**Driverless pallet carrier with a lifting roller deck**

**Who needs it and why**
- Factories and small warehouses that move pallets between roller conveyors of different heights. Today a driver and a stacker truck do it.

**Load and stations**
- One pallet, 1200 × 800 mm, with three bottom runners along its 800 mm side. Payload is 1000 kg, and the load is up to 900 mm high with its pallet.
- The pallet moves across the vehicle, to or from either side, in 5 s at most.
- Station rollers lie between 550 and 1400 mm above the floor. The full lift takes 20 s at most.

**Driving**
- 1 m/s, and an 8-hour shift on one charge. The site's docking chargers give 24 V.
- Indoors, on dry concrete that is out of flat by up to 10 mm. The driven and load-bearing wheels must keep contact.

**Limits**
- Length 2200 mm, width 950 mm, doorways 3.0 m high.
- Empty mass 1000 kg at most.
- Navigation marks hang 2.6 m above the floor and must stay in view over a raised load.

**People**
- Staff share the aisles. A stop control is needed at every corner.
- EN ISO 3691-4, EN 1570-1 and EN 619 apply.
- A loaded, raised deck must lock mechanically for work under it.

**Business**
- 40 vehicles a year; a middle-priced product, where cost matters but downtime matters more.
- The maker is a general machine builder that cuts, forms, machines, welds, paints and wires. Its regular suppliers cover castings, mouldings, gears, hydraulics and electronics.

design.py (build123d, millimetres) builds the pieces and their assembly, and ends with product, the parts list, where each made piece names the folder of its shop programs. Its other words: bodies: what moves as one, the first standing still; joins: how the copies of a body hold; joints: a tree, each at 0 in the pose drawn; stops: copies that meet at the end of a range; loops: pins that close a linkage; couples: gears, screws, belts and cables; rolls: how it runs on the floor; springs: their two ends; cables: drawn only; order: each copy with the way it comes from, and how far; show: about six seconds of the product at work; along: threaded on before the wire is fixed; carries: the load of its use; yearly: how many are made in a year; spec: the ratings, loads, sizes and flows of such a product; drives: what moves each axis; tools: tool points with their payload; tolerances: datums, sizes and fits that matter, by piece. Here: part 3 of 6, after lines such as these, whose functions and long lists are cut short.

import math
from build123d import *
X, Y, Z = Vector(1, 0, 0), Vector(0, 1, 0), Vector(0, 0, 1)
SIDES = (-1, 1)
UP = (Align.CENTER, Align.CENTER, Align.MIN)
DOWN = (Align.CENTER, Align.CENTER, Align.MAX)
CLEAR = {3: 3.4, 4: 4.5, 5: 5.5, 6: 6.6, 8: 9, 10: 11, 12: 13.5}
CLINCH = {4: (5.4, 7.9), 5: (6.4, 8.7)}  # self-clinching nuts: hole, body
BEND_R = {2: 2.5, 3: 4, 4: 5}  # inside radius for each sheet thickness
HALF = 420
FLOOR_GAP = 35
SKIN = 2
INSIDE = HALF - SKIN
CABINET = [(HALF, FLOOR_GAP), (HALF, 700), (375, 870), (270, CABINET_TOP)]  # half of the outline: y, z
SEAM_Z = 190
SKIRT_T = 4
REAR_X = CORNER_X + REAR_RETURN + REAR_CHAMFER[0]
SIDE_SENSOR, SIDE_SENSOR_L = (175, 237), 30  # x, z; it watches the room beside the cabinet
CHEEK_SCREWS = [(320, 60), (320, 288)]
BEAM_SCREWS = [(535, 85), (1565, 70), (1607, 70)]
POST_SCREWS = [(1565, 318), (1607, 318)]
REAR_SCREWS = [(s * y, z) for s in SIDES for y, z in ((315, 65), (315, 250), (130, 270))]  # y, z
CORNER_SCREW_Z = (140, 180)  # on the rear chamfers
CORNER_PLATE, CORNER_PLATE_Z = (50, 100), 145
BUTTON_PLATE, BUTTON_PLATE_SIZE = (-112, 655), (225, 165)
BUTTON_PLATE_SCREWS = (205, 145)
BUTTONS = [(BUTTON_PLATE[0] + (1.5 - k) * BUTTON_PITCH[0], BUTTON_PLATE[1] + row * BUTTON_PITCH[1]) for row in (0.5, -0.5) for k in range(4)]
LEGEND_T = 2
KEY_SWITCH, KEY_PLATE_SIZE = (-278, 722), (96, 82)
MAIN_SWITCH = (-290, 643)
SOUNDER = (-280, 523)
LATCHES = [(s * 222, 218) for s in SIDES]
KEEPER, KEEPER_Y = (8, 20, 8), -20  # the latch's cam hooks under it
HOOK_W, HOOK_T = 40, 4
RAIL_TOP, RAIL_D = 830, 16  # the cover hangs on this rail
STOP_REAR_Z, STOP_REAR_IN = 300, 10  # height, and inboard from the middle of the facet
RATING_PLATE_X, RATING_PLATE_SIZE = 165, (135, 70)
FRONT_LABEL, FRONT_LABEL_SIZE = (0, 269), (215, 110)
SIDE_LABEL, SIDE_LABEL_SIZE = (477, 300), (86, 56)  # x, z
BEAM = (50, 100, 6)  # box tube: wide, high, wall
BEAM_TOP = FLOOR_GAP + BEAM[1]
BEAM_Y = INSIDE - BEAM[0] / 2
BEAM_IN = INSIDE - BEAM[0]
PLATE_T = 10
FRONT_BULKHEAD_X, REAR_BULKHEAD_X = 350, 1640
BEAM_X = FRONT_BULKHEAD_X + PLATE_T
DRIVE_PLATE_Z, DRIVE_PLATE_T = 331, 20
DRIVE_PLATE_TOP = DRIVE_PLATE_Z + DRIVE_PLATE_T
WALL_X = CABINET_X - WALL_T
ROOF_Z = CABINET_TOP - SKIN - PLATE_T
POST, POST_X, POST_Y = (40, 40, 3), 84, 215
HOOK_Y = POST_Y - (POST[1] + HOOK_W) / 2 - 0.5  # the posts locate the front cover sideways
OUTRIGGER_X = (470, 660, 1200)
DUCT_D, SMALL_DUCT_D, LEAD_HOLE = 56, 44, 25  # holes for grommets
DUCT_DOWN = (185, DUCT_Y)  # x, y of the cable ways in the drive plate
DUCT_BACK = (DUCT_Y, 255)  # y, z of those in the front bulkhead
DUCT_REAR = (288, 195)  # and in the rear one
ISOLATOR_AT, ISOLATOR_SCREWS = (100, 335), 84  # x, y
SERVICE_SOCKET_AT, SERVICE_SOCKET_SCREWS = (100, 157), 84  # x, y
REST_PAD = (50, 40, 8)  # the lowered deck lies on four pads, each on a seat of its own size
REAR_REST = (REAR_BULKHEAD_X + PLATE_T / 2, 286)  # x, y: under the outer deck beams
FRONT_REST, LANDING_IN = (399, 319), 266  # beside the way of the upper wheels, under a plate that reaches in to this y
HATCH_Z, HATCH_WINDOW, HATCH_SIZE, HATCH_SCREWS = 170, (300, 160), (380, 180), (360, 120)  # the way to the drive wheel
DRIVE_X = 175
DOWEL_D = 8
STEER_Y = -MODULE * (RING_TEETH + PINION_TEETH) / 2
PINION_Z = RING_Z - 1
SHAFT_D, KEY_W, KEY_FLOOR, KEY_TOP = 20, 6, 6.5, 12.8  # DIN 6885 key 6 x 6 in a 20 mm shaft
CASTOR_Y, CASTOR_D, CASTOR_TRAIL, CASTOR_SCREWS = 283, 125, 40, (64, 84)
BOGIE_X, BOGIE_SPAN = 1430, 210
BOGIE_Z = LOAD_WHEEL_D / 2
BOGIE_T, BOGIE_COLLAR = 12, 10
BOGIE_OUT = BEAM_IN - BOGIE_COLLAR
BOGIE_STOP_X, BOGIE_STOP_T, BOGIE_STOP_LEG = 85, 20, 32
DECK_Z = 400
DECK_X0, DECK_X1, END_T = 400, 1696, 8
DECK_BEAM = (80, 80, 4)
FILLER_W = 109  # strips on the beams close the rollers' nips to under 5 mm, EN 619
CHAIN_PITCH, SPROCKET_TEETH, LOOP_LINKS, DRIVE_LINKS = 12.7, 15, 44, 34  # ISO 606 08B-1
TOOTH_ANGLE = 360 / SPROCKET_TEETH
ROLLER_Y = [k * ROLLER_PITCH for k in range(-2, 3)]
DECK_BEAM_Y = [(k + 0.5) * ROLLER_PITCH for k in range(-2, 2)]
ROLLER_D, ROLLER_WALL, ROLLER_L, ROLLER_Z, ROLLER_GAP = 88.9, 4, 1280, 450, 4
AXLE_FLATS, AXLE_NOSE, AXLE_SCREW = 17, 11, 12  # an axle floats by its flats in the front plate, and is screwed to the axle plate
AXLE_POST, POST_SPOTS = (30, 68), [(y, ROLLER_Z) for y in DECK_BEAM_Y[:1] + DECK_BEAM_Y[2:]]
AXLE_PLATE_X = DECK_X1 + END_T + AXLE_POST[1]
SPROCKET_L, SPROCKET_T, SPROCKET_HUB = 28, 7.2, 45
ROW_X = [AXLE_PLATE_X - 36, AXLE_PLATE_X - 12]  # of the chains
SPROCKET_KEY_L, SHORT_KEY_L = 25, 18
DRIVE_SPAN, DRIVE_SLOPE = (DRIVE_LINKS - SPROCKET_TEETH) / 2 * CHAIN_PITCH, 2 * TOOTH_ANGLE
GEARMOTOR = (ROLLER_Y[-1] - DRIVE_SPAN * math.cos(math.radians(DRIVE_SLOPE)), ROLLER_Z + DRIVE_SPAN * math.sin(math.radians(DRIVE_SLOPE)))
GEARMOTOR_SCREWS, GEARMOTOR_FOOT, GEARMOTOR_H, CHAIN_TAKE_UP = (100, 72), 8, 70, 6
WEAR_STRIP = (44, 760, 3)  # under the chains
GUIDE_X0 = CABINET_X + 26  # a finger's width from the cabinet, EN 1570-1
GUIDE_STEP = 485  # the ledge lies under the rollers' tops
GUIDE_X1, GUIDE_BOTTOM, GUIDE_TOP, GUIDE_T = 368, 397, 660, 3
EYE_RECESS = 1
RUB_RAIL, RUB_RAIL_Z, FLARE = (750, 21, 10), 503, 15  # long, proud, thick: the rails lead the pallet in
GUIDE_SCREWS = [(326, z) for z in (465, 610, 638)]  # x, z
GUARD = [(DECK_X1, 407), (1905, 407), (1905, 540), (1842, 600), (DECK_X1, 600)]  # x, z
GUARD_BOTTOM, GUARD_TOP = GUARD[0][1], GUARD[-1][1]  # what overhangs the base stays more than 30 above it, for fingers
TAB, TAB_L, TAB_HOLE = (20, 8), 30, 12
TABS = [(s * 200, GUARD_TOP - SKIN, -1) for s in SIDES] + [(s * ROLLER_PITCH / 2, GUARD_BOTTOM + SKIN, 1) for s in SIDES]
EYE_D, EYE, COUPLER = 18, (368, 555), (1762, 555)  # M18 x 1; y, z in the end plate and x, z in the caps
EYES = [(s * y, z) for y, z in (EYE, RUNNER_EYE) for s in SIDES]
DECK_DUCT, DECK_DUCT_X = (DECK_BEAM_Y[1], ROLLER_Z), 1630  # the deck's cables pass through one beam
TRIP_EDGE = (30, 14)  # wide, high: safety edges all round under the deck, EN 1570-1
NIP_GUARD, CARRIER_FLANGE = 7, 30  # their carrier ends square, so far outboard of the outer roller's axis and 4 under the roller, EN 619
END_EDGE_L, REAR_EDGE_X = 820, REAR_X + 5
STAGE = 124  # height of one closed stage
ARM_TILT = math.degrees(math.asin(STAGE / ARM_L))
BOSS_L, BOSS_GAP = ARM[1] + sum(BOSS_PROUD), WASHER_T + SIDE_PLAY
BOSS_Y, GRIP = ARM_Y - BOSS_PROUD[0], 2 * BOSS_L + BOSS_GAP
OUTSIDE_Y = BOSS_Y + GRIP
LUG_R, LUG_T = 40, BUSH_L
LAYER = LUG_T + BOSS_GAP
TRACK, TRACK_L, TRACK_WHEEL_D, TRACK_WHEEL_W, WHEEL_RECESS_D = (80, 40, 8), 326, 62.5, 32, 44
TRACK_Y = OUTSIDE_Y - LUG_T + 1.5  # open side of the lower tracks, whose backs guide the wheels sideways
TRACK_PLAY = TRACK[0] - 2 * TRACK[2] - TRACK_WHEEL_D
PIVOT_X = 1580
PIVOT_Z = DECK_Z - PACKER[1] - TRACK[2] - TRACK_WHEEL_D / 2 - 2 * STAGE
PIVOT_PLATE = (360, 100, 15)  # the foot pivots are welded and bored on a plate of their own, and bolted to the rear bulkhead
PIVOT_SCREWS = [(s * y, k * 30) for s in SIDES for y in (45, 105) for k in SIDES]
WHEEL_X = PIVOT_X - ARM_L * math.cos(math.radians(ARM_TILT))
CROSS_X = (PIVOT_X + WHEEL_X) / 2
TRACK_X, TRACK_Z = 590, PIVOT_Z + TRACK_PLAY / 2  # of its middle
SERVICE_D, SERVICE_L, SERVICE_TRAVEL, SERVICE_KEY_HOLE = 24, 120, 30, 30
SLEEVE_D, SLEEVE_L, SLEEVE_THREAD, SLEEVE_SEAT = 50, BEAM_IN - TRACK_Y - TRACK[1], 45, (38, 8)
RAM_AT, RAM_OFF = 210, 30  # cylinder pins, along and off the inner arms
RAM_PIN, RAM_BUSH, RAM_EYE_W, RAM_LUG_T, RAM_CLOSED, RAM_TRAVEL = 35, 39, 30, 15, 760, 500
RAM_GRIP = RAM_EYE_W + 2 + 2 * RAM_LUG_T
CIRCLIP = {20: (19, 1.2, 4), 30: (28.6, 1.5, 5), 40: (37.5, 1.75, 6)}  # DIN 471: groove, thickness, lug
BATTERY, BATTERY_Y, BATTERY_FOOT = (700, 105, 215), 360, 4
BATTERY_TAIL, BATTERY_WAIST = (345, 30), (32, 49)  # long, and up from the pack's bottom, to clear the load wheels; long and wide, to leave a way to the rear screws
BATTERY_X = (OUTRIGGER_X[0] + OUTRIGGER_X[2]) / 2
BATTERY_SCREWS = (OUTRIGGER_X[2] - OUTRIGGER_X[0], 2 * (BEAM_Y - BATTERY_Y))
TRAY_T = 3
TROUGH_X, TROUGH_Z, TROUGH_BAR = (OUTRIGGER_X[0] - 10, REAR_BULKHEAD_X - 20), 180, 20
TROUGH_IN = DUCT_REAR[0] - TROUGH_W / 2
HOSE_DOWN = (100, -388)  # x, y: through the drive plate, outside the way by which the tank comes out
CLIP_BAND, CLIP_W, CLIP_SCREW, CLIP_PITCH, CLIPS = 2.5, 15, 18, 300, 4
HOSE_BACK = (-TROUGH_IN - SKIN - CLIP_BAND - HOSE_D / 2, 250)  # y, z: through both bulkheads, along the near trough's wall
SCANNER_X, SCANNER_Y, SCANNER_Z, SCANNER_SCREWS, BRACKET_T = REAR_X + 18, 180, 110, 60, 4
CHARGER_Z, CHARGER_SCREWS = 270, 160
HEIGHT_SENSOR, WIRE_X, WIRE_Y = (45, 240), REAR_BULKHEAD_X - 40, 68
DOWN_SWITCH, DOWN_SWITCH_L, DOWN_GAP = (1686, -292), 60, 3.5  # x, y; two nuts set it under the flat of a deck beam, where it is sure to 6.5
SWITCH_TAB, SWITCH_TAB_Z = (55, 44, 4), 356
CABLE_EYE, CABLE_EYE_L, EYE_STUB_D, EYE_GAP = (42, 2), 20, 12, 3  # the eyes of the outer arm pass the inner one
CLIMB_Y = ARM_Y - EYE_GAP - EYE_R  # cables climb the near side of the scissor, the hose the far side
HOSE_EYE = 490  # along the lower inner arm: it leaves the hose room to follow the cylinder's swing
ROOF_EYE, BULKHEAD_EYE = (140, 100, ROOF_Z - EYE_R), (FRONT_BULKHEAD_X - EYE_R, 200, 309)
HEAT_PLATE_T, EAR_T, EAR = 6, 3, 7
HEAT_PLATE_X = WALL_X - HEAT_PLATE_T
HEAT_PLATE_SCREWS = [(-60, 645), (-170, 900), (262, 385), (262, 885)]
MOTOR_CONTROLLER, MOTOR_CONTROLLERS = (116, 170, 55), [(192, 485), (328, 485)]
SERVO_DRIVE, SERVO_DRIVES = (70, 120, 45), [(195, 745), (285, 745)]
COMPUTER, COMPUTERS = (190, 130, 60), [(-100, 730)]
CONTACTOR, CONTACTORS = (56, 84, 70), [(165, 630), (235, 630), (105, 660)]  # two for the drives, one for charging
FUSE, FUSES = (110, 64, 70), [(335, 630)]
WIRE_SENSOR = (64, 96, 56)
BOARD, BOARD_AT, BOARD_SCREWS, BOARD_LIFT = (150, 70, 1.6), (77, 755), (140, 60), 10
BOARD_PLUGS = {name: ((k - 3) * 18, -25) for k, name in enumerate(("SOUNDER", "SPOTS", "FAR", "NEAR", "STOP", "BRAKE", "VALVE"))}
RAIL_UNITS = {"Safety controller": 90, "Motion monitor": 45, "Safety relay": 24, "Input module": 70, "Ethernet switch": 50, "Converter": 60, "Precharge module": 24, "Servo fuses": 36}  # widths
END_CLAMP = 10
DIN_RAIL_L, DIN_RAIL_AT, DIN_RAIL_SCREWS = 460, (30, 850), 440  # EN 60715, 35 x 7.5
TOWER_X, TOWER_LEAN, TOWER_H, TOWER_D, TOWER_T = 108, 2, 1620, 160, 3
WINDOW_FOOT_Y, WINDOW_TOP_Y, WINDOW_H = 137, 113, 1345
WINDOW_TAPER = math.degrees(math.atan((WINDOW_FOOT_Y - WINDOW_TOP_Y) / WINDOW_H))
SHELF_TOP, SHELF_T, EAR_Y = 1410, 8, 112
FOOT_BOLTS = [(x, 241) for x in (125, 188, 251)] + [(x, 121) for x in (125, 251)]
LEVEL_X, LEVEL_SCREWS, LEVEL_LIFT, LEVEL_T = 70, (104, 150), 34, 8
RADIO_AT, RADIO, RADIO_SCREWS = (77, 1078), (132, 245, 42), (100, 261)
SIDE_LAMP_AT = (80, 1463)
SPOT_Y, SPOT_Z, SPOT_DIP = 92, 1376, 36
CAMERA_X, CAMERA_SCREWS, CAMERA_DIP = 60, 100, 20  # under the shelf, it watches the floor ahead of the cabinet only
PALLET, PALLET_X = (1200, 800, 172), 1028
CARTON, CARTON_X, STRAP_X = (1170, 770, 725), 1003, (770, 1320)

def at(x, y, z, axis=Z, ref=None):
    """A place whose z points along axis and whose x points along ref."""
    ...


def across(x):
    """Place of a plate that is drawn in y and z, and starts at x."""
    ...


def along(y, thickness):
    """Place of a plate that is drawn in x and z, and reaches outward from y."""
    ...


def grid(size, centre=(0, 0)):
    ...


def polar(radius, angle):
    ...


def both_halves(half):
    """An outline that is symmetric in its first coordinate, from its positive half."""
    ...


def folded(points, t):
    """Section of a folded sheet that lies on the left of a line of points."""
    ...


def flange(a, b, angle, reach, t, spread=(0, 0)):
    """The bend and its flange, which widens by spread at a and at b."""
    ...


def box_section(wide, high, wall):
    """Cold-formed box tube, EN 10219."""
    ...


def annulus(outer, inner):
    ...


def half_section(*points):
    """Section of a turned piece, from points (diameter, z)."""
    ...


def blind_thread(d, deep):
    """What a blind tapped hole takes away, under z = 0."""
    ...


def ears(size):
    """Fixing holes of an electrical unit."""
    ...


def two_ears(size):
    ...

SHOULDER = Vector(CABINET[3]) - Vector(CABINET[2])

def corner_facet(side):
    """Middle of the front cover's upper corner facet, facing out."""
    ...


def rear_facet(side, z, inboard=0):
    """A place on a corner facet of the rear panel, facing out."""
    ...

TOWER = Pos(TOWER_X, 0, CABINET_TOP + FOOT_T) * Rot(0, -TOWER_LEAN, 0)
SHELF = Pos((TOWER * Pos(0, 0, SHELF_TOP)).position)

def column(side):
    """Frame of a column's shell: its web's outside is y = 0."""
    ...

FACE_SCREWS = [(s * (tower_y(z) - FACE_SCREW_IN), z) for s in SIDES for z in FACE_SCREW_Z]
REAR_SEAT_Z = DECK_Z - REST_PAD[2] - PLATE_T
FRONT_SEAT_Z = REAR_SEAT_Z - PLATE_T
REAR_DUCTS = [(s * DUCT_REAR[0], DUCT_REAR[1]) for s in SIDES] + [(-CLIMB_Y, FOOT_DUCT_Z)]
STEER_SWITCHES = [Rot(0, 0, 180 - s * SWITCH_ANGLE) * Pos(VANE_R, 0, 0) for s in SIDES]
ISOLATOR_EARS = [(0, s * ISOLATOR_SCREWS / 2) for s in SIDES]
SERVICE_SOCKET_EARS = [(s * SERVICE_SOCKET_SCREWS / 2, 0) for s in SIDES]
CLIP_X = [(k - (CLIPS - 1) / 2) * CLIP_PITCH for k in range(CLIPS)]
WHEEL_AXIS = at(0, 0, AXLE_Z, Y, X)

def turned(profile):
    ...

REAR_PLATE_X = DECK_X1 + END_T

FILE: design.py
def make_deck_beam():
    with BuildPart() as beam:
        extrude(box_section(*DECK_BEAM), DECK_X1 - DECK_X0)
        with Locations(at(0, -DECK_BEAM[1] / 2, DECK_DUCT_X - DECK_X0, -Y)):
            Hole(LEAD_HOLE / 2, 2 * DECK_BEAM[2])  # vent and cable way
        with Locations(at(WIRE_Y - DECK_BEAM_Y[2], -DECK_BEAM[1] / 2, WIRE_X - DECK_X0, -Y)):
            Hole(4 / 2, 2 * DECK_BEAM[2])  # for the height encoder's wire
    return beam.part


def make_filler_strip():
    with BuildPart() as strip:
        with BuildSketch():
            RectangleRounded(DECK_X1 - DECK_X0 - 2, FILLER_W, 3)
        extrude(amount=SKIN)
    return strip.part


def make_edge_carrier():
    """About the outer roller, whose lower nip it closes; its flange is welded to the deck beam's side."""
    length, beam = DECK_X1 - DECK_X0, DECK_BEAM_Y[-1] + DECK_BEAM[0] / 2 - ROLLER_Y[-1]
    with BuildPart() as carrier:
        extrude(Plane.YZ.offset(-length / 2) * folded([(beam, CARRIER_FLANGE), (beam, 0), (NIP_GUARD, 0)], SKIN), length, dir=X)
    return carrier.part


def make_landing_plate():
    """About the middle of its pad."""
    with BuildPart() as plate:
        with BuildSketch():
            with Locations((0, REST_PAD[1] / 2 + 2)):
                RectangleRounded(REST_PAD[0], FRONT_REST[1] + REST_PAD[1] / 2 + 2 - LANDING_IN, 2, align=(Align.CENTER, Align.MAX))
        extrude(amount=PLATE_T)
    return plate.part


def trip_edge(length):
    with BuildPart() as edge:
        Box(length, *TRIP_EDGE, align=DOWN)
        fillet(edge.edges().filter_by(Axis.X).group_by(Axis.Z)[0], 8)
    return edge.part


def make_side_trip_edge():
    return trip_edge(DECK_X1 - DECK_X0)


def make_end_trip_edge():
    return trip_edge(END_EDGE_L)


def end_plate(half_width, top):
    keel = DECK_BEAM_Y[-1] + DECK_BEAM[0] / 2 + 4
    with BuildSketch() as plate:
        Polygon(*both_halves([(keel, DECK_Z), (keel, GUARD_BOTTOM), (half_width, GUARD_BOTTOM), (half_width, top)]), align=None)
    return plate.sketch


def axle_nose(play):
    with BuildSketch() as section:
        Circle((SHAFT_D + play) / 2)
        Rectangle(2 * SHAFT_D, AXLE_FLATS + play, mode=Mode.INTERSECT)
    return section.sketch


def make_front_end_plate():
    outline, hole = end_plate(HALF - GUIDE_T, GUIDE_STEP), axle_nose(0.6)
    with BuildPart() as plate:
        with BuildSketch():
            add(outline)
            with Locations([(y, ROLLER_Z) for y in ROLLER_Y]):
                add(hole, mode=Mode.SUBTRACT)
        extrude(amount=END_T)
    return plate.part


def make_rear_end_plate():
    outline, reach = end_plate(INSIDE - 0.5, GUARD_TOP - SKIN), ROLLER_Z - DECK_Z
    with BuildPart() as plate:
        with BuildSketch():
            add(outline)
            with Locations([(y, DECK_Z) for y in ROLLER_Y[1:-1]]):  # the inner rollers go in from below, the outer ones from the side
                SlotCenterToCenter(2 * reach, SPROCKET_HUB + 7, rotation=90, mode=Mode.SUBTRACT)
            with Locations([(s * (ROLLER_Y[-1] + reach), ROLLER_Z) for s in SIDES]):
                SlotCenterToCenter(2 * reach, SPROCKET_HUB + 7, mode=Mode.SUBTRACT)
        extrude(amount=END_T)
        with Locations(EYES):
            Hole(EYE_D / 2)
        with Locations(DECK_DUCT):
            Hole(LEAD_HOLE / 2)
    return plate.part


def make_axle_post():
    hole = blind_thread(AXLE_SCREW, 22)
    with BuildPart() as post:
        Cylinder(AXLE_POST[0] / 2, AXLE_POST[1], align=UP)
        with Locations((0, 0, AXLE_POST[1])):
            add(hole, mode=Mode.SUBTRACT)
    return post.part


def make_axle_plate():
    end, low, high, (motor_y, motor_z) = ROLLER_Y[-1] + 30, ROLLER_Z - 30, ROLLER_Z + 30, GEARMOTOR
    with BuildPart() as plate:
        with BuildSketch() as outline:
            Polygon((-end, low), (end, low), (end, high), (motor_y + 64, high), (motor_y + 64, motor_z + 50), (motor_y - 64, motor_z + 50), (motor_y - 64, high), (-end, high), align=None)
            fillet(outline.vertices(), 6)
            with Locations((0, ROLLER_Z), *POST_SPOTS):
                Circle(CLEAR[AXLE_SCREW] / 2, mode=Mode.SUBTRACT)
            with Locations([(y, ROLLER_Z) for y in ROLLER_Y if y]):  # the chains are set from the middle roller outward
                SlotCenterToCenter(CHAIN_TAKE_UP, CLEAR[AXLE_SCREW], mode=Mode.SUBTRACT)
            with Locations(DECK_DUCT):
                Circle(LEAD_HOLE / 2, mode=Mode.SUBTRACT)
            with Locations(GEARMOTOR):
                Circle(34 / 2, mode=Mode.SUBTRACT)
            with Locations(grid(GEARMOTOR_SCREWS, GEARMOTOR)):
                Circle(6 / 2, mode=Mode.SUBTRACT)
        extrude(amount=END_T)
    return plate.part


def make_rub_rail():
    half, (_, proud, thick), tip = RUB_RAIL[0] / 2, RUB_RAIL, 2
    with BuildPart() as rail:
        with BuildSketch():
            Polygon(*both_halves([(half, 0), (half, tip), (half - (proud - tip) / math.tan(math.radians(FLARE)), proud)]), align=None)
        extrude(amount=thick)
    return rail.part


def make_guide_face():
    step = GUIDE_STEP + GUIDE_T
    with BuildPart() as face:
        extrude(Plane.XZ.offset(GUIDE_T - HALF) * folded([(DECK_X0, step), (GUIDE_X1, step), (GUIDE_X1, GUIDE_TOP - SKIN - 0.5)], GUIDE_T), 2 * (HALF - GUIDE_T), dir=-Y)
    return face.part


def make_guide_cap():
    step = GUIDE_STEP + GUIDE_T
    with BuildPart() as cap:
        with BuildSketch() as outline:
            Polygon((GUIDE_X0, GUIDE_BOTTOM), (DECK_X0, GUIDE_BOTTOM), (DECK_X0, step), (GUIDE_X1, step), (GUIDE_X1, GUIDE_TOP), (GUIDE_X0, GUIDE_TOP), align=None)
            fillet(outline.vertices(), 3)
            with Locations(GUIDE_SCREWS):
                Circle(CLEAR[6] / 2, mode=Mode.SUBTRACT)
        extrude(amount=GUIDE_T)
    return cap.part


def make_guide_back():
    bend = BEND_R[SKIN] + SKIN
    side, top, bottom = HALF - GUIDE_T - bend, GUIDE_TOP - bend, GUARD_BOTTOM + bend
    with BuildPart() as back:
        with BuildSketch():
            Polygon(*both_halves([(side, bottom), (side, top)]), align=None)
        extrude(amount=SKIN)
        add(flange((side - 2, top), (2 - side, top), 90, GUIDE_X1 - GUIDE_X0 - bend, SKIN))
        add(flange((2 - side, bottom), (side - 2, bottom), 90, TRIP_EDGE[0] - 2, SKIN))  # it carries a safety edge
        add(flange((side, bottom + 2), (side, top - 2), 90, 30, SKIN))
        add(flange((-side, top - 2), (-side, bottom + 2), 90, 30, SKIN))
        with BuildSketch(Plane.YZ):
            with Locations([(z, x - GUIDE_X0) for x, z in GUIDE_SCREWS]):
                Circle(CLINCH[5][0] / 2)
        extrude(amount=HALF, both=True, mode=Mode.SUBTRACT)
    return back.part


def make_chain_guard():
    with BuildPart() as guard:
        extrude(Plane.XZ.offset(-INSIDE) * folded([(REAR_PLATE_X + 0.5, GUARD_BOTTOM)] + GUARD[1:], SKIN), 2 * INSIDE, dir=-Y)
        with Locations([(REAR_PLATE_X + TAB_HOLE, y, z) for y, z, _ in TABS]):
            Cylinder(CLEAR[6] / 2, 4 * SKIN, mode=Mode.SUBTRACT)
    return guard.part


def make_guard_cap():
    with BuildPart() as cap:
        with BuildSketch() as outline:
            Polygon(*GUARD, align=None)
            fillet(outline.vertices(), BEND_R[SKIN] + SKIN)
            with Locations(COUPLER):
                Circle(EYE_D / 2 + 0.25, mode=Mode.SUBTRACT)
        extrude(amount=SKIN)
    return cap.part


def make_guard_tab():
    with BuildPart() as tab:
        Box(*TAB, TAB_L, align=(Align.MIN, Align.MIN, Align.CENTER))
        with Locations(at(TAB_HOLE, 0, 0, Y)):
            Hole(5 / 2)
    return tab.part


def make_wear_strip():
    with BuildPart() as strip:
        Box(*WEAR_STRIP, align=UP)
    return strip.part


ROLLER_END, NECK_END, AXLE_END = ROLLER_GAP + ROLLER_L, ROW_X[1] + SPROCKET_T / 2 - DECK_X0, AXLE_PLATE_X - DECK_X0


def make_roller_tube():
    """From the front end plate, with the head that carries its sprockets."""
    inside, bore = ROLLER_D - 2 * ROLLER_WALL, SHAFT_D + 0.06
    with BuildPart() as tube:  # its two ball bearings are drawn as bores
        revolve(half_section((bore, ROLLER_GAP), (ROLLER_D, ROLLER_GAP), (ROLLER_D, ROLLER_END), (SPROCKET_HUB, ROLLER_END), (SPROCKET_HUB, NECK_END), (bore, NECK_END),
                             (bore, NECK_END - 14), (30, NECK_END - 14), (30, ROLLER_END - 10), (inside, ROLLER_END - 10), (inside, ROLLER_GAP + 14), (bore, ROLLER_GAP + 14)))
    return tube.part


def make_roller_axle():
    front, rear = ROLLER_GAP + 14.1, NECK_END - 14.1
    with BuildPart() as axle:
        revolve(half_section((0, ROLLER_GAP), (SHAFT_D, ROLLER_GAP), (SHAFT_D, front), (25, front), (25, front + 2), (SHAFT_D, front + 2), (SHAFT_D, rear - 2), (25, rear - 2), (25, rear),
                             (SHAFT_D, rear), (SHAFT_D, AXLE_END), (AXLE_SCREW, AXLE_END), (AXLE_SCREW, AXLE_END - 22), (0, AXLE_END - 22)))
        extrude(Plane.XY.offset(ROLLER_GAP) * axle_nose(0), -ROLLER_GAP - AXLE_NOSE)
    return axle.part


def keyway(z, length):
    """Floor of a keyway on the +x side of a shaft along z."""
    with BuildSketch(Plane((KEY_FLOOR, 0, z), x_dir=Z, z_dir=X)) as slot:
        SlotOverall(length, KEY_W)
    return slot.sketch


def sprocket_section():
    """A gap lies on +x."""
    pitch, seat = CHAIN_PITCH / 2 / math.sin(math.pi / SPROCKET_TEETH), 4.3
    with BuildSketch() as teeth:
        Circle(33.1)
        with PolarLocations(pitch, SPROCKET_TEETH):
            Circle(seat, mode=Mode.SUBTRACT)
            Polygon((-1.4, -4.06), (4, -5.9), (4, 5.9), (-1.4, 4.06), align=None, mode=Mode.SUBTRACT)
    return teeth.sketch


def make_roller_sprocket():
    with BuildPart() as sprocket:
        extrude(sprocket_section(), SPROCKET_T / 2, both=True)
        Hole(SPROCKET_HUB / 2)
    return sprocket.part


def make_sprocket():
    """The teeth are centred on z = 0, and the keyway lies on +x."""
    with BuildPart() as sprocket:
        extrude(sprocket_section(), SPROCKET_T / 2, both=True)
        Cylinder(SPROCKET_HUB / 2, SPROCKET_L - SPROCKET_T / 2, align=UP)
        Hole(SHAFT_D / 2)
        Box(KEY_TOP, KEY_W, 3 * SPROCKET_L, align=(Align.MIN, Align.CENTER, Align.CENTER), mode=Mode.SUBTRACT)
        with Locations(at(0, 0, SPROCKET_L / 2, X)):
            Cylinder(6 / 2, SPROCKET_HUB, align=UP, mode=Mode.SUBTRACT)
    return sprocket.part


def chain(links):
    """A loop round two equal sprockets, the first at the origin and the second on +x."""
    radius, run, wrap = CHAIN_PITCH / 2 / math.sin(math.pi / SPROCKET_TEETH), (links - SPROCKET_TEETH) / 2, SPROCKET_TEETH / 2
    half = [Vector(k * CHAIN_PITCH, radius) if k < run else Vector(run * CHAIN_PITCH, 0) + Vector(polar(radius, 90 - (k - run) * TOOTH_ANGLE)) for k in range(round(run + wrap))]
    pins = half + [Vector(run * CHAIN_PITCH, 0) - p for p in half]
    middles = [Location((p + q) / 2, (0, 0, math.degrees(math.atan2(q.Y - p.Y, q.X - p.X)))) for p, q in zip(pins, pins[1:] + pins[:1])]
    with BuildPart() as loop:
        with BuildSketch():
            with Locations(pins):
                Circle(4.2)
        extrude(amount=5.65, both=True)
        for first, z in ((0, 3.9), (1, 5.65)):  # inner, then outer plates
            with BuildSketch(Plane.XY.offset(z), Plane.XY.offset(-z - 1.75)):
                with Locations(middles[first::2]):
                    SlotCenterToCenter(CHAIN_PITCH, 11.8 - first)
            extrude(amount=1.75)
    return loop.part


def make_roller_chain():
    return chain(LOOP_LINKS)


def make_drive_chain():
    return chain(DRIVE_LINKS)


GEARMOTOR_X = AXLE_PLATE_X + END_T


def make_gearmotor():
    """Its flange lies on z = 0, and its motor points to -x."""
    with BuildPart() as unit:
        with BuildSketch():
            RectangleRounded(GEARMOTOR_SCREWS[0] + 16, GEARMOTOR_SCREWS[1] + 14, 6)
            with Locations(grid(GEARMOTOR_SCREWS)):  # slots, to set the chain
                SlotCenterToCenter(CHAIN_TAKE_UP, CLEAR[6], rotation=-DRIVE_SLOPE, mode=Mode.SUBTRACT)
        extrude(amount=GEARMOTOR_FOOT)
        Box(80, 78, GEARMOTOR_H, align=UP)
        with Locations(at(-40, 0, 40, -X)):
            Cylinder(28, 200, align=UP)
            Cylinder(22, 235, align=UP)  # brake and encoder
        revolve(half_section((0, 0), (25.06, 0), (25.06, 20), (60, 20), (60, 50), (0, 50)), mode=Mode.SUBTRACT)
    return unit.part


SPROCKET_SEAT = ROW_X[1] + SPROCKET_T / 2 - GEARMOTOR_X


def make_gearmotor_shaft():
    with BuildPart() as shaft:
        revolve(half_section((0, 49.9), (59, 49.9), (59, 20.1), (25, 20.1), (25, SPROCKET_SEAT), (SHAFT_D - 0.02, SPROCKET_SEAT), (SHAFT_D - 0.02, SPROCKET_SEAT - SPROCKET_L), (0, SPROCKET_SEAT - SPROCKET_L)))
        extrude(keyway(SPROCKET_SEAT - SPROCKET_L / 2, SPROCKET_KEY_L), 5, mode=Mode.SUBTRACT)
    return shaft.part


EYE_L = 40


def make_photo_eye():
    with BuildPart() as eye:
        Cylinder(EYE_D / 2, EYE_L, align=DOWN)
        Hole(7, 0.5)
    return eye.part


def make_optical_coupler():
    with BuildPart() as eye:
        Cylinder(16, 7, align=UP)
        with Locations((0, 0, 7)):
            Hole(10, 2)
        Cylinder(EYE_D / 2, 30, align=DOWN)
    return eye.part


def make_side_sensor():
    """Its rim also holds the hood to the cheek."""
    with BuildPart() as sensor:
        Cylinder(13, 3, align=UP)
        chamfer(sensor.edges().sort_by(Axis.Z)[-1], 1)
        with Locations((0, 0, 3)):
            Hole(8, 0.5)
        Cylinder(EYE_D / 2, SIDE_SENSOR_L, align=DOWN)
    return sensor.part


def make_down_switch():
    with BuildPart() as switch:
        Cylinder(EYE_D / 2, DOWN_SWITCH_L, align=DOWN)
    return switch.part


def make_eye_nut():
    with BuildPart() as nut:
        with BuildSketch():
            RegularPolygon(12, 6, major_radius=False)
            Circle(EYE_D / 2, mode=Mode.SUBTRACT)
        extrude(amount=4)
    return nut.part


# ---------------------------------------------------------------- electrics

UNITS = [(MOTOR_CONTROLLER, MOTOR_CONTROLLERS, ears), (SERVO_DRIVE, SERVO_DRIVES, two_ears), (COMPUTER, COMPUTERS, ears), (CONTACTOR, CONTACTORS, two_ears), (FUSE, FUSES, two_ears)]
UNIT_SCREWS = [(y - u, z + v) for size, places, holes in UNITS for y, z in places for u, v in holes(size)]

RAIL_SCREWS = [(DIN_RAIL_AT[0] + s * DIN_RAIL_SCREWS / 2, DIN_RAIL_AT[1]) for s in SIDES]
BOARD_HOLES = grid(BOARD_SCREWS) + [(BOARD_PLUGS["STOP"][0], -10)]
BOARD_POSTS = [(BOARD_AT[0] - u, BOARD_AT[1] + v) for u, v in BOARD_HOLES]


def make_heat_plate():
    with BuildPart() as plate:
        with BuildSketch() as outline:
            Polygon((-205, 615), (115, 615), (115, 370), (400, 370), (400, 700), (355, 865), (280, 915), (-205, 915), align=None)
            fillet(outline.vertices(), 8)
            with Locations(HEAT_PLATE_SCREWS):
                Circle(CLEAR[6] / 2, mode=Mode.SUBTRACT)
            with Locations(UNIT_SCREWS + RAIL_SCREWS):
                Circle(4 / 2, mode=Mode.SUBTRACT)
            with Locations(BOARD_POSTS):
                Circle(3 / 2, mode=Mode.SUBTRACT)
        extrude(amount=HEAT_PLATE_T)
    return plate.part


def unit(size, holes, studs=0, sockets=0, fins=0):
    """An electrical unit with ears above and below, studs on its face, and keyed sockets."""
    wide, high, deep = size
    with BuildPart() as case:
        with BuildSketch():
            RectangleRounded(wide, high, 3)
            with Locations(holes(size)):
                Circle(CLEAR[4] / 2, mode=Mode.SUBTRACT)
        extrude(amount=EAR_T)
        Box(wide - 2, high - 4 * EAR - 2, deep, align=UP)
        if fins:
            with Locations((0, 12, deep)), GridLocations(wide / (fins + 1), 0, fins, 1):
                Box(5, high - 4 * EAR - 30, 16, mode=Mode.SUBTRACT)
        if studs:
            with Locations((0, 0, deep)), GridLocations((wide - 26) / (studs - 1), 0, studs, 1):
                Cylinder(7, 12, align=UP)
        if sockets:
            with Locations((0, 2 * EAR + 12 - high / 2, deep)), GridLocations(wide / (sockets + 0.5), 0, sockets, 1):
                Box(16, 12, 10, align=UP)
    return case.part


def make_motor_controller():
    return unit(MOTOR_CONTROLLER, ears, studs=5, sockets=4)


def make_servo_drive():
    return unit(SERVO_DRIVE, two_ears, sockets=3, fins=4)


def make_vehicle_controller():
    return unit(COMPUTER, ears, sockets=5, fins=12)


def make_contactor():
    return unit(CONTACTOR, two_ears, studs=2)


def make_main_fuse():
    return unit(FUSE, two_ears, studs=2)


def make_battery_isolator():
    with BuildPart() as switch:
        with BuildSketch():
            RectangleRounded(60, ISOLATOR_SCREWS + 16, 5)
            with Locations(ISOLATOR_EARS):
                Circle(CLEAR[6] / 2, mode=Mode.SUBTRACT)
        extrude(amount=4)
        Box(60, 66, 70, align=UP)
        with Locations([(0, s * 18, 70) for s in SIDES]):
            Cylinder(9, 14, align=UP)  # studs under their boots
        with Locations(at(-30, 0, 38, -X)):
            Cylinder(22, 10, align=UP)
            Box(14, 56, 28, align=UP)  # handle
    return switch.part


def make_service_socket():
    """Its mouth looks to -x."""
    with BuildPart() as socket:
        with BuildSketch():
            RectangleRounded(SERVICE_SOCKET_SCREWS + 16, 60, 5)
            with Locations(SERVICE_SOCKET_EARS):
                Circle(CLEAR[6] / 2, mode=Mode.SUBTRACT)
        extrude(amount=4)
        Box(64, 68, 60, align=UP)
        with Locations([(12, s * 15, 60) for s in SIDES]):
            Cylinder(9, 14, align=UP)  # boots of its leads
        with Locations(at(-32, 0, 35, -X)):
            Box(60, 34, 30, align=DOWN, mode=Mode.SUBTRACT)
            with Locations([(s * 14, 0, -30) for s in SIDES]):
                Cylinder(8, 26, align=UP)  # shrouded contacts
    return socket.part


def make_height_sensor():
    return unit(WIRE_SENSOR, two_ears, sockets=1)


def make_wire_anchor():
    with BuildPart() as anchor:
        extrude(hexagon(7, 0), 12)
        Cylinder(4 / 2, 6, align=DOWN)
    return anchor.part


def make_din_rail():
    with BuildPart() as rail:
        with BuildSketch(Plane.YZ):
            Polygon(*both_halves([(13.5, 0), (13.5, 6.5), (17.5, 6.5), (17.5, 7.5), (12.5, 7.5), (12.5, 1)]), align=None)
        extrude(amount=DIN_RAIL_L / 2, both=True)
        with GridLocations(DIN_RAIL_SCREWS, 0, 2, 1):
            Hole(CLEAR[4] / 2)
    return rail.part


RAIL_GRIP = [(17.5, 7.5), (17.5, 6.5), (15.5, 6.5), (15.5, 4)]


def make_rail_unit(name):
    """It sits on the 35 mm rail."""
    wide = RAIL_UNITS[name]
    with BuildPart() as case:
        with BuildSketch(Plane.YZ):
            Polygon(*both_halves(RAIL_GRIP + [(42, 4), (42, 52), (24, 52), (24, 72)]), align=None)
        extrude(amount=wide / 2, both=True)
        with Locations((0, 33, 52), (0, -33, 52)):
            Box(wide - 8, 12, 10, align=UP)  # plug-in terminals
    return case.part


def make_end_clamp():
    with BuildPart() as clamp:
        with BuildSketch(Plane.YZ):
            Polygon(*both_halves(RAIL_GRIP + [(24, 4), (24, 17)]), align=None)
        extrude(amount=END_CLAMP / 2, both=True)
        Hole(4 / 2)
    return clamp.part


def make_driver_board():
    with BuildPart() as board:
        with BuildSketch():
            Rectangle(*BOARD[:2])
            with Locations(BOARD_HOLES):
                Circle(1.6, mode=Mode.SUBTRACT)
        extrude(amount=BOARD[2])
    return board.part


def make_battery():
    (long, wide, high), (tail, up), (waist, narrow) = BATTERY, BATTERY_TAIL, BATTERY_WAIST
    with BuildPart() as battery:
        Box(*BATTERY, align=UP)
        with Locations((long / 2, 0, up)):
            Box(tail, wide, high - up, align=(Align.MIN, Align.CENTER, Align.MIN))
        fillet(battery.edges().filter_by(Axis.X).group_by(Axis.Z)[-1], 6)
        with Locations([(long / 2, s * wide / 2, up) for s in SIDES]):
            Box(waist, wide - narrow, high, align=(Align.MIN, Align.CENTER, Align.MIN), mode=Mode.SUBTRACT)
        with BuildSketch():
            RectangleRounded(BATTERY_SCREWS[0] + 30, BATTERY[1] - 6, 5)
            with Locations(grid(BATTERY_SCREWS)):
                Circle(CLEAR[6] / 2 + 0.45, mode=Mode.SUBTRACT)
        extrude(amount=BATTERY_FOOT)
        with Locations(at(-BATTERY[0] / 2, 0, 120, -X)):
            Box(40, 56, 36, align=UP)  # keyed 175 A plug
    return battery.part


def make_charging_block():
    with BuildPart() as block:
        Box(CHARGER_SCREWS + 20, 70, 4, align=UP)
        Box(CHARGER_SCREWS - 20, 70, 16, align=UP)
        with GridLocations(CHARGER_SCREWS, 0, 2, 1):
            Hole(CLEAR[5] / 2)
    return block.part


def make_charging_contact():
    with BuildPart() as pad:
        Box(50, 54, 4, align=UP)
        chamfer(pad.edges().group_by(Axis.Z)[-1], 2)
    return pad.part


def make_safety_scanner():
    with BuildPart() as scanner:
        Box(102, 106, 46, align=UP)
        fillet(scanner.edges().filter_by(Axis.Z).group_by(Axis.X)[-1], 36)
        with Locations(grid((SCANNER_SCREWS, SCANNER_SCREWS))):
            Hole(6 / 2, 10)
    return scanner.part


def make_safety_scanner_window():
    return turned([(0, 46), (72, 46), (86, 74), (86, 80), (0, 80)])


# ---------------------------------------------------------------- the load


def make_pallet():
    long, wide, high = PALLET
    with BuildPart() as pallet:
        with GridLocations((long - 100) / 2, 0, 3, 1):
            Box(100, wide, 22, align=UP)
            with Locations((0, 0, high - 44)):
                Box(100, wide, 22, align=UP)
            with GridLocations(0, (wide - 100) / 2, 1, 3):
                Box(100, 100, high - 22, align=UP)
        with Locations((0, 0, high)), GridLocations(0, (wide - 100) / 5, 1, 6):
            Box(long, 100, 22, align=DOWN)
    return pallet.part


def make_carton():
    with BuildPart() as carton:
        Box(*CARTON, align=UP)
        with Locations((0, 0, 6)):
            Box(*(size - 12 for size in CARTON), align=UP, mode=Mode.SUBTRACT)
    return carton.part


def make_strap():
    """Round the carton and the pallet's top boards; z = 0 is the pallet's top."""
    half = [(PALLET[1] / 2, -22), (PALLET[1] / 2, 0), (CARTON[1] / 2, CARTON[2])]
    with BuildPart() as strap:
        with BuildSketch(Plane.YZ):
            Polygon(*both_halves([(y + 1, z + math.copysign(1, z)) for y, z in half]), align=None)
            Polygon(*both_halves(half), align=None, mode=Mode.SUBTRACT)
        extrude(amount=8, both=True)
    return strap.part


# ---------------------------------------------------------------- standard parts

CAP_HEAD = {4: (7, 3), 5: (8.5, 4), 6: (10, 5), 8: (13, 6), 10: (16, 8), 12: (18, 10), 24: (36, 19)}  # ISO 4762: head, key
BUTTON_HEAD = {3: (5.7, 2), 4: (7.6, 2.5), 5: (9.5, 3), 6: (10.5, 4), 10: (17.5, 6)}  # ISO 7380
HEX_HEAD = {8: (13, 5.3), 10: (16, 6.4)}  # ISO 4017: across flats, high


def shank(d, length):
    return [(0, -length), (d - 1, -length), (d, 0.5 - length)]


def hexagon(across_flats, z):
    with BuildSketch(Plane.XY.offset(z)) as section:
        RegularPolygon(across_flats / 2, 6, major_radius=False)
    return section.sketch


def make_cap_screw(d, length):
    head, key = CAP_HEAD[d]
    with BuildPart() as screw:
        revolve(half_section(*shank(d, length), (d, 0), (head, 0), (head, 0.9 * d), (head - 0.2 * d, d), (0, d)))
        extrude(hexagon(key, d), -0.55 * d, mode=Mode.SUBTRACT)
    return screw.part


def make_button_screw(d, length):
    head, key = BUTTON_HEAD[d]
    with BuildPart() as screw:
        revolve(half_section(*shank(d, length), (d, 0), (head, 0), (head, 0.08 * d), (0.76 * head, 0.36 * d), (0.48 * head, 0.55 * d), (0, 0.55 * d)))
        extrude(hexagon(key, 0.55 * d), -0.33 * d, mode=Mode.SUBTRACT)
    return screw.part


def make_hex_bolt(d, length):
    with BuildPart() as bolt:
        revolve(half_section(*shank(d, length), (d, 0), (0, 0)))
        extrude(hexagon(HEX_HEAD[d][0], 0), HEX_HEAD[d][1])
    return bolt.part


def make_countersunk_screw(d, length):
    with BuildPart() as screw:
        revolve(half_section(*shank(d, length), (d, -0.62 * d), (2.24 * d, 0), (0, 0)))
        extrude(hexagon(0.625 * d, 0), -0.44 * d, mode=Mode.SUBTRACT)
    return screw.part


def make_set_screw(d, length):
    with BuildPart() as screw:
        revolve(half_section(*shank(d, length), (d, 0), (0, 0)))
        extrude(hexagon(d / 2, 0), -0.39 * d, mode=Mode.SUBTRACT)
    return screw.part


def make_washer(outer, inner, thick):
    with BuildPart() as washer:
        extrude(annulus(outer, inner), thick)
    return washer.part


def make_clinch_nut(d):
    hole, body = CLINCH[d]
    return turned([(d, -0.9), (hole, -0.9), (hole, 0), (body, 0), (body, 2), (d, 2)])


def make_grommet(hole, wall):
    bore, rim = hole - 4, hole + 3
    return turned([(bore, -2), (rim, -2), (rim, 0), (hole, 0), (hole, wall), (rim, wall), (rim, wall + 2), (bore, wall + 2)])


def make_dowel():
    return turned([(0, 0), (DOWEL_D - 2, 0), (DOWEL_D, 1), (DOWEL_D, 29), (DOWEL_D - 2, 30), (0, 30)])


def make_key(length):
    with BuildPart() as key:
        with BuildSketch():
            SlotOverall(length, KEY_W)
        extrude(amount=KEY_W)
    return key.part


def make_circlip(d):
    groove, thick, lug = CIRCLIP[d]
    with BuildPart() as clip:
        with BuildSketch():
            with Locations((0, 0.13 * lug)):
                Circle(groove / 2 + 0.55 * lug)
            with Locations((0, -groove / 2)):
                RectangleRounded(3 * lug, 1.6 * lug, 1)
            Circle(groove / 2, mode=Mode.SUBTRACT)
            Rectangle(0.85 * lug, groove, align=(Align.CENTER, Align.MAX), mode=Mode.SUBTRACT)
        extrude(amount=thick)
    return clip.part


def make_standoff(d, across_flats, length, stud):
    with BuildPart() as post:
        extrude(hexagon(across_flats, 0), length)
        Cylinder(d / 2, stud, align=DOWN)
        with Locations((0, 0, length)):
            Cylinder(d / 2, 2.4 * d, align=DOWN, mode=Mode.SUBTRACT)
    return post.part


# ---------------------------------------------------------------- where every copy stands

HERE = [Location()]
STEER = Pos(DRIVE_X, 0, 0)
AXLE = STEER * WHEEL_AXIS
REDUCER = Pos(DRIVE_X, STEER_Y, DRIVE_PLATE_TOP)
PINION = Pos(DRIVE_X, STEER_Y, PINION_Z) * Rot(0, 0, 90)
SWITCHES = [STEER * Pos(0, 0, DRIVE_PLATE_TOP) * switch for switch in STEER_SWITCHES]
CASTORS = [Pos(DRIVE_X, s * CASTOR_Y, 0) for s in SIDES]
BOGIES = [at(BOGIE_X, s * BOGIE_OUT, BOGIE_Z, -s * Y) for s in SIDES]
BOGIE_AXLES = [bogie * Pos(k * BOGIE_SPAN / 2, 0, 0) for bogie in BOGIES for k in SIDES]
LOAD_WHEELS = [axle * Pos(0, 0, BOGIE_T) for axle in BOGIE_AXLES]

TOP_Z = PIVOT_Z + 2 * STAGE
ARMS = {
    "lower outer arms": Pos(PIVOT_X, 0, PIVOT_Z) * Rot(0, ARM_TILT - 180, 0),
    "upper outer arms": Pos(WHEEL_X, 0, TOP_Z) * Rot(0, ARM_TILT, 0),
    "lower inner arms": Pos(WHEEL_X, 0, PIVOT_Z) * Rot(0, -ARM_TILT, 0),
    "upper inner arms": Pos(PIVOT_X, 0, TOP_Z) * Rot(0, -ARM_TILT - 180, 0),
}
LOWER_OUTER, UPPER_OUTER, LOWER_INNER, UPPER_INNER = ARMS
OUTER_FRAMES, INNER_FRAMES = list(ARMS.values())[:2], list(ARMS.values())[2:]
KNUCKLES = [  # x, z, y of the pin's head, the body with the pin, the body with the bushes (none at a wheel)
    (CROSS_X, PIVOT_Z + STAGE / 2, OUTSIDE_Y, LOWER_OUTER, LOWER_INNER),
    (WHEEL_X, PIVOT_Z + STAGE, OUTSIDE_Y, LOWER_OUTER, UPPER_INNER),
    (CROSS_X, TOP_Z - STAGE / 2, OUTSIDE_Y, UPPER_OUTER, UPPER_INNER),
    (PIVOT_X, PIVOT_Z + STAGE, OUTSIDE_Y, UPPER_OUTER, LOWER_INNER),
    (PIVOT_X, PIVOT_Z, BOSS_Y, "frame", LOWER_OUTER),
    (PIVOT_X, TOP_Z, BOSS_Y, UPPER_INNER, "deck"),
    (WHEEL_X, PIVOT_Z, BOSS_Y, LOWER_INNER, None),
    (WHEEL_X, TOP_Z, BOSS_Y + LAYER, UPPER_OUTER, None),
]
LOWER_CROSS, FRONT_KNUCKLE, UPPER_CROSS, REAR_KNUCKLE, FOOT_PIVOT, DECK_PIVOT, LOWER_WHEELS, UPPER_WHEELS = range(len(KNUCKLES))
PINS = [at(x, s * y, z, -s * Y if y == OUTSIDE_Y else s * Y) for x, z, y, _, _ in KNUCKLES for s in SIDES]
SHORT_BOSSES, LONG_BOSSES, PIVOTS = PINS[:2 * DECK_PIVOT], PINS[2 * DECK_PIVOT:], PINS[:2 * LOWER_WHEELS]
TRACK_WHEELS = [pin * Pos(0, 0, GRIP - LUG_T) for pin in PINS[2 * LOWER_WHEELS:]]
STUBS = [(300, -1), (300, 1), (863, -1)]  # along the lower outer arms, side
CABLE_EYES = [(LOWER_OUTER, *stub) for stub in STUBS] + [(UPPER_INNER, 1000, -1), (UPPER_INNER, 330, -1), (LOWER_INNER, HOSE_EYE, 1)]
FIXED_EYES = [at(*ROOF_EYE, Y)] + [at(BULKHEAD_EYE[0], s * BULKHEAD_EYE[1], BULKHEAD_EYE[2], Y) for s in SIDES]
ARM_EYES = [ARMS[body] * at(reach, s * (CLIMB_Y + EYE_GAP * (body != LOWER_OUTER)), 0, X) for body, reach, s in CABLE_EYES]
RAM_ENDS = [(frame * Pos(RAM_AT, 0, -RAM_OFF)).position for frame in INNER_FRAMES]
RAM_WAY, RAM_LENGTH = (RAM_ENDS[1] - RAM_ENDS[0]).normalized(), (RAM_ENDS[1] - RAM_ENDS[0]).length
RAM = at(*RAM_ENDS[0], RAM_WAY.cross(Y), RAM_WAY)
RAM_PINS = [frame * at(RAM_AT, -RAM_GRIP / 2, -RAM_OFF, Y, -Z) for frame in INNER_FRAMES]
ROD = RAM * Pos(RAM_LENGTH - RAM_CLOSED, 0, 0)
STROKE = RAM_CLOSED + RAM_TRAVEL - RAM_LENGTH  # it ends inside the cylinder, so that the arms never take the relief pressure
TRACKS = [at(TRACK_X, s * (y + TRACK[1]), z, s * up * X, up * Z) for y, z, up in ((TRACK_Y, TRACK_Z, 1), (TRACK_Y + LAYER, TOP_Z - TRACK_PLAY / 2, -1)) for s in SIDES]
SLEEVES = [at(TRACK_X, s * (TRACK_Y + TRACK[1]), TRACK_Z, s * Y) for s in SIDES]
PIVOT_BASE = across(REAR_BULKHEAD_X - PIVOT_PLATE[2]) * Pos(0, PIVOT_Z, 0)
REST_SEATS = [Pos(x, s * y, z) for (x, y), z in ((REAR_REST, REAR_SEAT_Z), (FRONT_REST, FRONT_SEAT_Z)) for s in SIDES]
HOSE_CLIPS = [at(sum(TROUGH_X) / 2 + x, -TROUGH_IN - SKIN, HOSE_BACK[1] + CLIP_SCREW, -Y) for x in CLIP_X]

ROLLERS = [Pos(0, y, ROLLER_Z) * Rot(k % 2 * TOOTH_ANGLE / 2, 0, 0) for k, y in enumerate(ROLLER_Y)]
DECK_MIDDLE = (DECK_X0 + DECK_X1) / 2
AXLE_SCREWS = [at(GEARMOTOR_X, y, z, X) for y, z in [(y, ROLLER_Z) for y in ROLLER_Y] + POST_SPOTS]
MOTOR_SHAFT = Pos(0, *GEARMOTOR) * Rot(TOOTH_ANGLE / 2, 0, 0)
MOTOR_SPROCKET = MOTOR_SHAFT * at(ROW_X[1], 0, 0, -X, Z)
GEARMOTOR_BASE = at(GEARMOTOR_X, *GEARMOTOR, X)
PHOTO_EYES = [at(DECK_X1 + EYE_RECESS, y, z, -X) for y, z in EYES]
COUPLERS = [at(COUPLER[0], s * HALF, COUPLER[1], s * Y) for s in SIDES]

BATTERIES = [Pos(BATTERY_X, s * BATTERY_Y, BEAM_TOP + TRAY_T) for s in SIDES]
SCANNERS = [Pos(SCANNER_X, s * SCANNER_Y, SCANNER_Z) for s in SIDES]
HEIGHT_ENCODER = at(REAR_BULKHEAD_X, *HEIGHT_SENSOR, -X, -Y)
CHARGER = at(REAR_X, 0, CHARGER_Z, X)
ISOLATOR = Pos(*ISOLATOR_AT, DRIVE_PLATE_TOP)
SERVICE_SOCKET = Pos(*SERVICE_SOCKET_AT, DRIVE_PLATE_TOP)
CAMERA = SHELF * Pos(CAMERA_X, 0, -SHELF_T)
CORNER_SCREWS = [rear_facet(s, z) for s in SIDES for z in CORNER_SCREW_Z]
LEVEL = SHELF * Pos(LEVEL_X, 0, LEVEL_LIFT)
LINERS = [TOWER * Pos(0, s * WINDOW_FOOT_Y, 0) * Rot(s * WINDOW_TAPER, 0, 0) * at(0, TOWER_T * (s > 0), 0, -Y) for s in SIDES]
TOWER_SCREWS = [TOWER * at(0, y, z, -X) for y, z in FACE_SCREWS]
HATCH = at(BEAM_X, 0, HATCH_Z, X)
RADIO_BASE = TOWER * column(-1) * at(RADIO_AT[0], 0, RADIO_AT[1], -Y)
SIDE_LAMPS = [TOWER * column(s) * at(SIDE_LAMP_AT[0], 0, SIDE_LAMP_AT[1], s * Y) for s in SIDES]
SPOT_LAMPS = [TOWER * at(TOWER_D, s * SPOT_Y, SPOT_Z, X) for s in SIDES]
FOOT_SEATS = [(x, s * y) for s in SIDES for x, y in FOOT_BOLTS]
STOP_BUTTONS = [across(0) * corner_facet(s) for s in SIDES] + [rear_facet(s, STOP_REAR_Z, STOP_REAR_IN) for s in SIDES]
RATING_PLATE = at(RATING_PLATE_X, -(CABINET[2][0] + CABINET[3][0]) / 2, (CABINET[2][1] + CABINET[3][1]) / 2, Vector(0, -SHOULDER.Y, -SHOULDER.X).normalized())


def front(spot, out=0):
    """A place on the front cover, facing out."""
    return at(-out, *spot, -X, -Y)


def on_plate(spot, out=0):
    return front(spot, out - HEAT_PLATE_X)


def on_sides(spots):
    return [at(x, s * HALF, z, s * Y) for s in SIDES for x, z in spots]


def on(bases, spots=((0, 0),), z=0):
    """Places at the height z over the spots of each base."""
    return [base * Pos(*spot, z) for base in bases for spot in spots]


def under(bases, spots=((0, 0),), z=0):
    return [place * Rot(180, 0, 0) for place in on(bases, spots, -z)]


def in_keyway(shaft, z):
    return shaft * at(KEY_FLOOR, 0, z, X, Z)


PUSH_BUTTONS = [front(BUTTONS[k], LEGEND_T) for k in (0, 1, 2, 3, 4, 6)]
SELECTORS = [front(BUTTONS[k], LEGEND_T) for k in (5, 7)]
RAIL_WIDTHS = list(RAIL_UNITS.values())
ON_RAIL = [on_plate(DIN_RAIL_AT) * Pos(sum(RAIL_WIDTHS) / 2 - sum(RAIL_WIDTHS[:k]) - wide / 2, 0, 0) for k, wide in enumerate(RAIL_WIDTHS)]
END_CLAMPS = on([on_plate(DIN_RAIL_AT)], [(-s * (sum(RAIL_WIDTHS) + END_CLAMP) / 2, 0) for s in SIDES])
PLAIN_CONTROLS = [front(spot) for spot in (MAIN_SWITCH, SOUNDER, *LATCHES)]

PLACES = {
    # Chassis
    "Side beam": [Pos(BEAM_X, s * BEAM_Y, BEAM_TOP - BEAM[1] / 2) for s in SIDES],
    "Outrigger": [at(x, s * BEAM_IN, BEAM_TOP - BEAM[1] / 2, Z, s * X) for s in SIDES for x in OUTRIGGER_X],
    "Panel post": [Pos(REAR_BULKHEAD_X - BEAM[1] / 2, s * BEAM_Y, BEAM_TOP) for s in SIDES],
    "Front bulkhead": [across(FRONT_BULKHEAD_X)],
    "Rear bulkhead": [across(REAR_BULKHEAD_X)],
    "Bulkhead rib": [at(REAR_BULKHEAD_X + PLATE_T, 0, PIVOT_Z - PLATE_T / 2, Z, -Y)],
    "Hatch": [HATCH],
    "Hatch screw": on([HATCH], grid(HATCH_SCREWS), SKIN),
    "Rest bracket": [along(s * (FRONT_REST[1] - PLATE_T / 2), PLATE_T) for s in SIDES],
    "Rest seat": REST_SEATS,
    "Cheek": [along(s * (INSIDE - PLATE_T), PLATE_T) for s in SIDES],
    "Drive plate": [Pos(DRIVE_X, 0, DRIVE_PLATE_Z)],
    "Skirt": [Pos(0, 0, FLOOR_GAP)],
    "Latch keeper": [Pos(SKIRT_T, y + KEEPER_Y, SEAM_Z - 1) for y, _ in LATCHES],
    "Cabinet wall": [across(WALL_X)],
    "Cabinet post": [Pos(POST_X, s * POST_Y, DRIVE_PLATE_TOP) for s in SIDES],
    "Cover rail": [at(POST_X, 0, RAIL_TOP - RAIL_D / 2, Y)],
    "Roof plate": [Pos(0, 0, ROOF_Z)],
    "Roof eye": FIXED_EYES[:1],
    "Bulkhead eye": FIXED_EYES[1:],
    "Eye grommet": on(FIXED_EYES + ARM_EYES, z=-CABLE_EYE_L / 2),
    "Plate bush": [Pos(DUCT_DOWN[0], s * DUCT_DOWN[1], DRIVE_PLATE_Z) for s in SIDES],
    "Front grommet": [at(FRONT_BULKHEAD_X, s * DUCT_BACK[0], DUCT_BACK[1], X) for s in SIDES],
    "Rear grommet": [at(REAR_BULKHEAD_X, y, z, X) for y, z in REAR_DUCTS],
    "Hose bush": [Pos(*HOSE_DOWN, DRIVE_PLATE_Z)],
    "Hose grommet": [at(x, *HOSE_BACK, X) for x in (FRONT_BULKHEAD_X, REAR_BULKHEAD_X)],
    "Cable trough": [at(sum(TROUGH_X) / 2, s * DUCT_REAR[0], TROUGH_Z, Z, s * X) for s in SIDES],
    "Trough post": [Pos(x, s * DUCT_REAR[0], BEAM_TOP) for s in SIDES for x in OUTRIGGER_X[::2]],
    "Trough arm": [at(TROUGH_X[1] - TROUGH_BAR / 2, s * BEAM_IN, TROUGH_Z - TROUGH_BAR / 2, -s * Y) for s in SIDES],
    "Switch tab": [Pos(REAR_BULKHEAD_X + PLATE_T, DOWN_SWITCH[1], SWITCH_TAB_Z)],
    "Pivot plate": [PIVOT_BASE],
    "Pivot screw": on([PIVOT_BASE], PIVOT_SCREWS, PIVOT_PLATE[2] + PLATE_T),
    "Chassis lug": [Pos(PIVOT_X, 0, PIVOT_Z) * along(s * (BOSS_Y + (BOSS_L - LUG_T) / 2), LUG_T) for s in SIDES],
    "Track": TRACKS,
    "Service sleeve": SLEEVES,
    "Service pin": on(SLEEVES, z=SLEEVE_L - SLEEVE_SEAT[1] + SERVICE_TRAVEL),
    "Bogie pivot": BOGIES,
    "Bogie stop": [at(BOGIE_X + k * BOGIE_STOP_X, s * BEAM_IN, BEAM_TOP, s * X, s * Y) for s in SIDES for k in SIDES],
    "Rest pad": on(REST_SEATS, z=PLATE_T),
    # Covers and controls
    "Hood": HERE,
    "Side sensor": on_sides([SIDE_SENSOR]),
    "Side sensor nut": under(on_sides([SIDE_SENSOR]), z=SKIN + PLATE_T),
    "Near side panel": HERE,
    "Far side panel": HERE,
    "Panel screw": on_sides(CHEEK_SCREWS + BEAM_SCREWS + POST_SCREWS),
    "Panel plug": on_sides([(TRACK_X, TRACK_Z)]),
    "Rear panel": HERE,
    "Rear standoff": [at(REAR_BULKHEAD_X + PLATE_T, y, z, X) for y, z in REAR_SCREWS],
    "Rear panel screw": [at(REAR_X, y, z, X) for y, z in REAR_SCREWS],
    "Corner plate": [rear_facet(s, CORNER_PLATE_Z) for s in SIDES],
    "Corner screw": on(CORNER_SCREWS, z=SKIN),
    "Front cover": [across(0)],
    "Cover hook": [at(0, s * HOOK_Y + HOOK_W / 2, RAIL_TOP, -Y) for s in SIDES],
    "Button plate": [front(BUTTON_PLATE)],
    "Cover clinch nut": under([front(BUTTON_PLATE)], grid(BUTTON_PLATE_SCREWS), SKIN),
    "Button plate screw": on([front(BUTTON_PLATE)], grid(BUTTON_PLATE_SCREWS), LEGEND_T),
    "Key plate": [front(KEY_SWITCH)],
    "Rating plate": [RATING_PLATE],
    "Front label": [front(FRONT_LABEL)],
    "Side label": on_sides([SIDE_LABEL])[:1],
    "Push button": PUSH_BUTTONS,
    "White lens": PUSH_BUTTONS[:1],
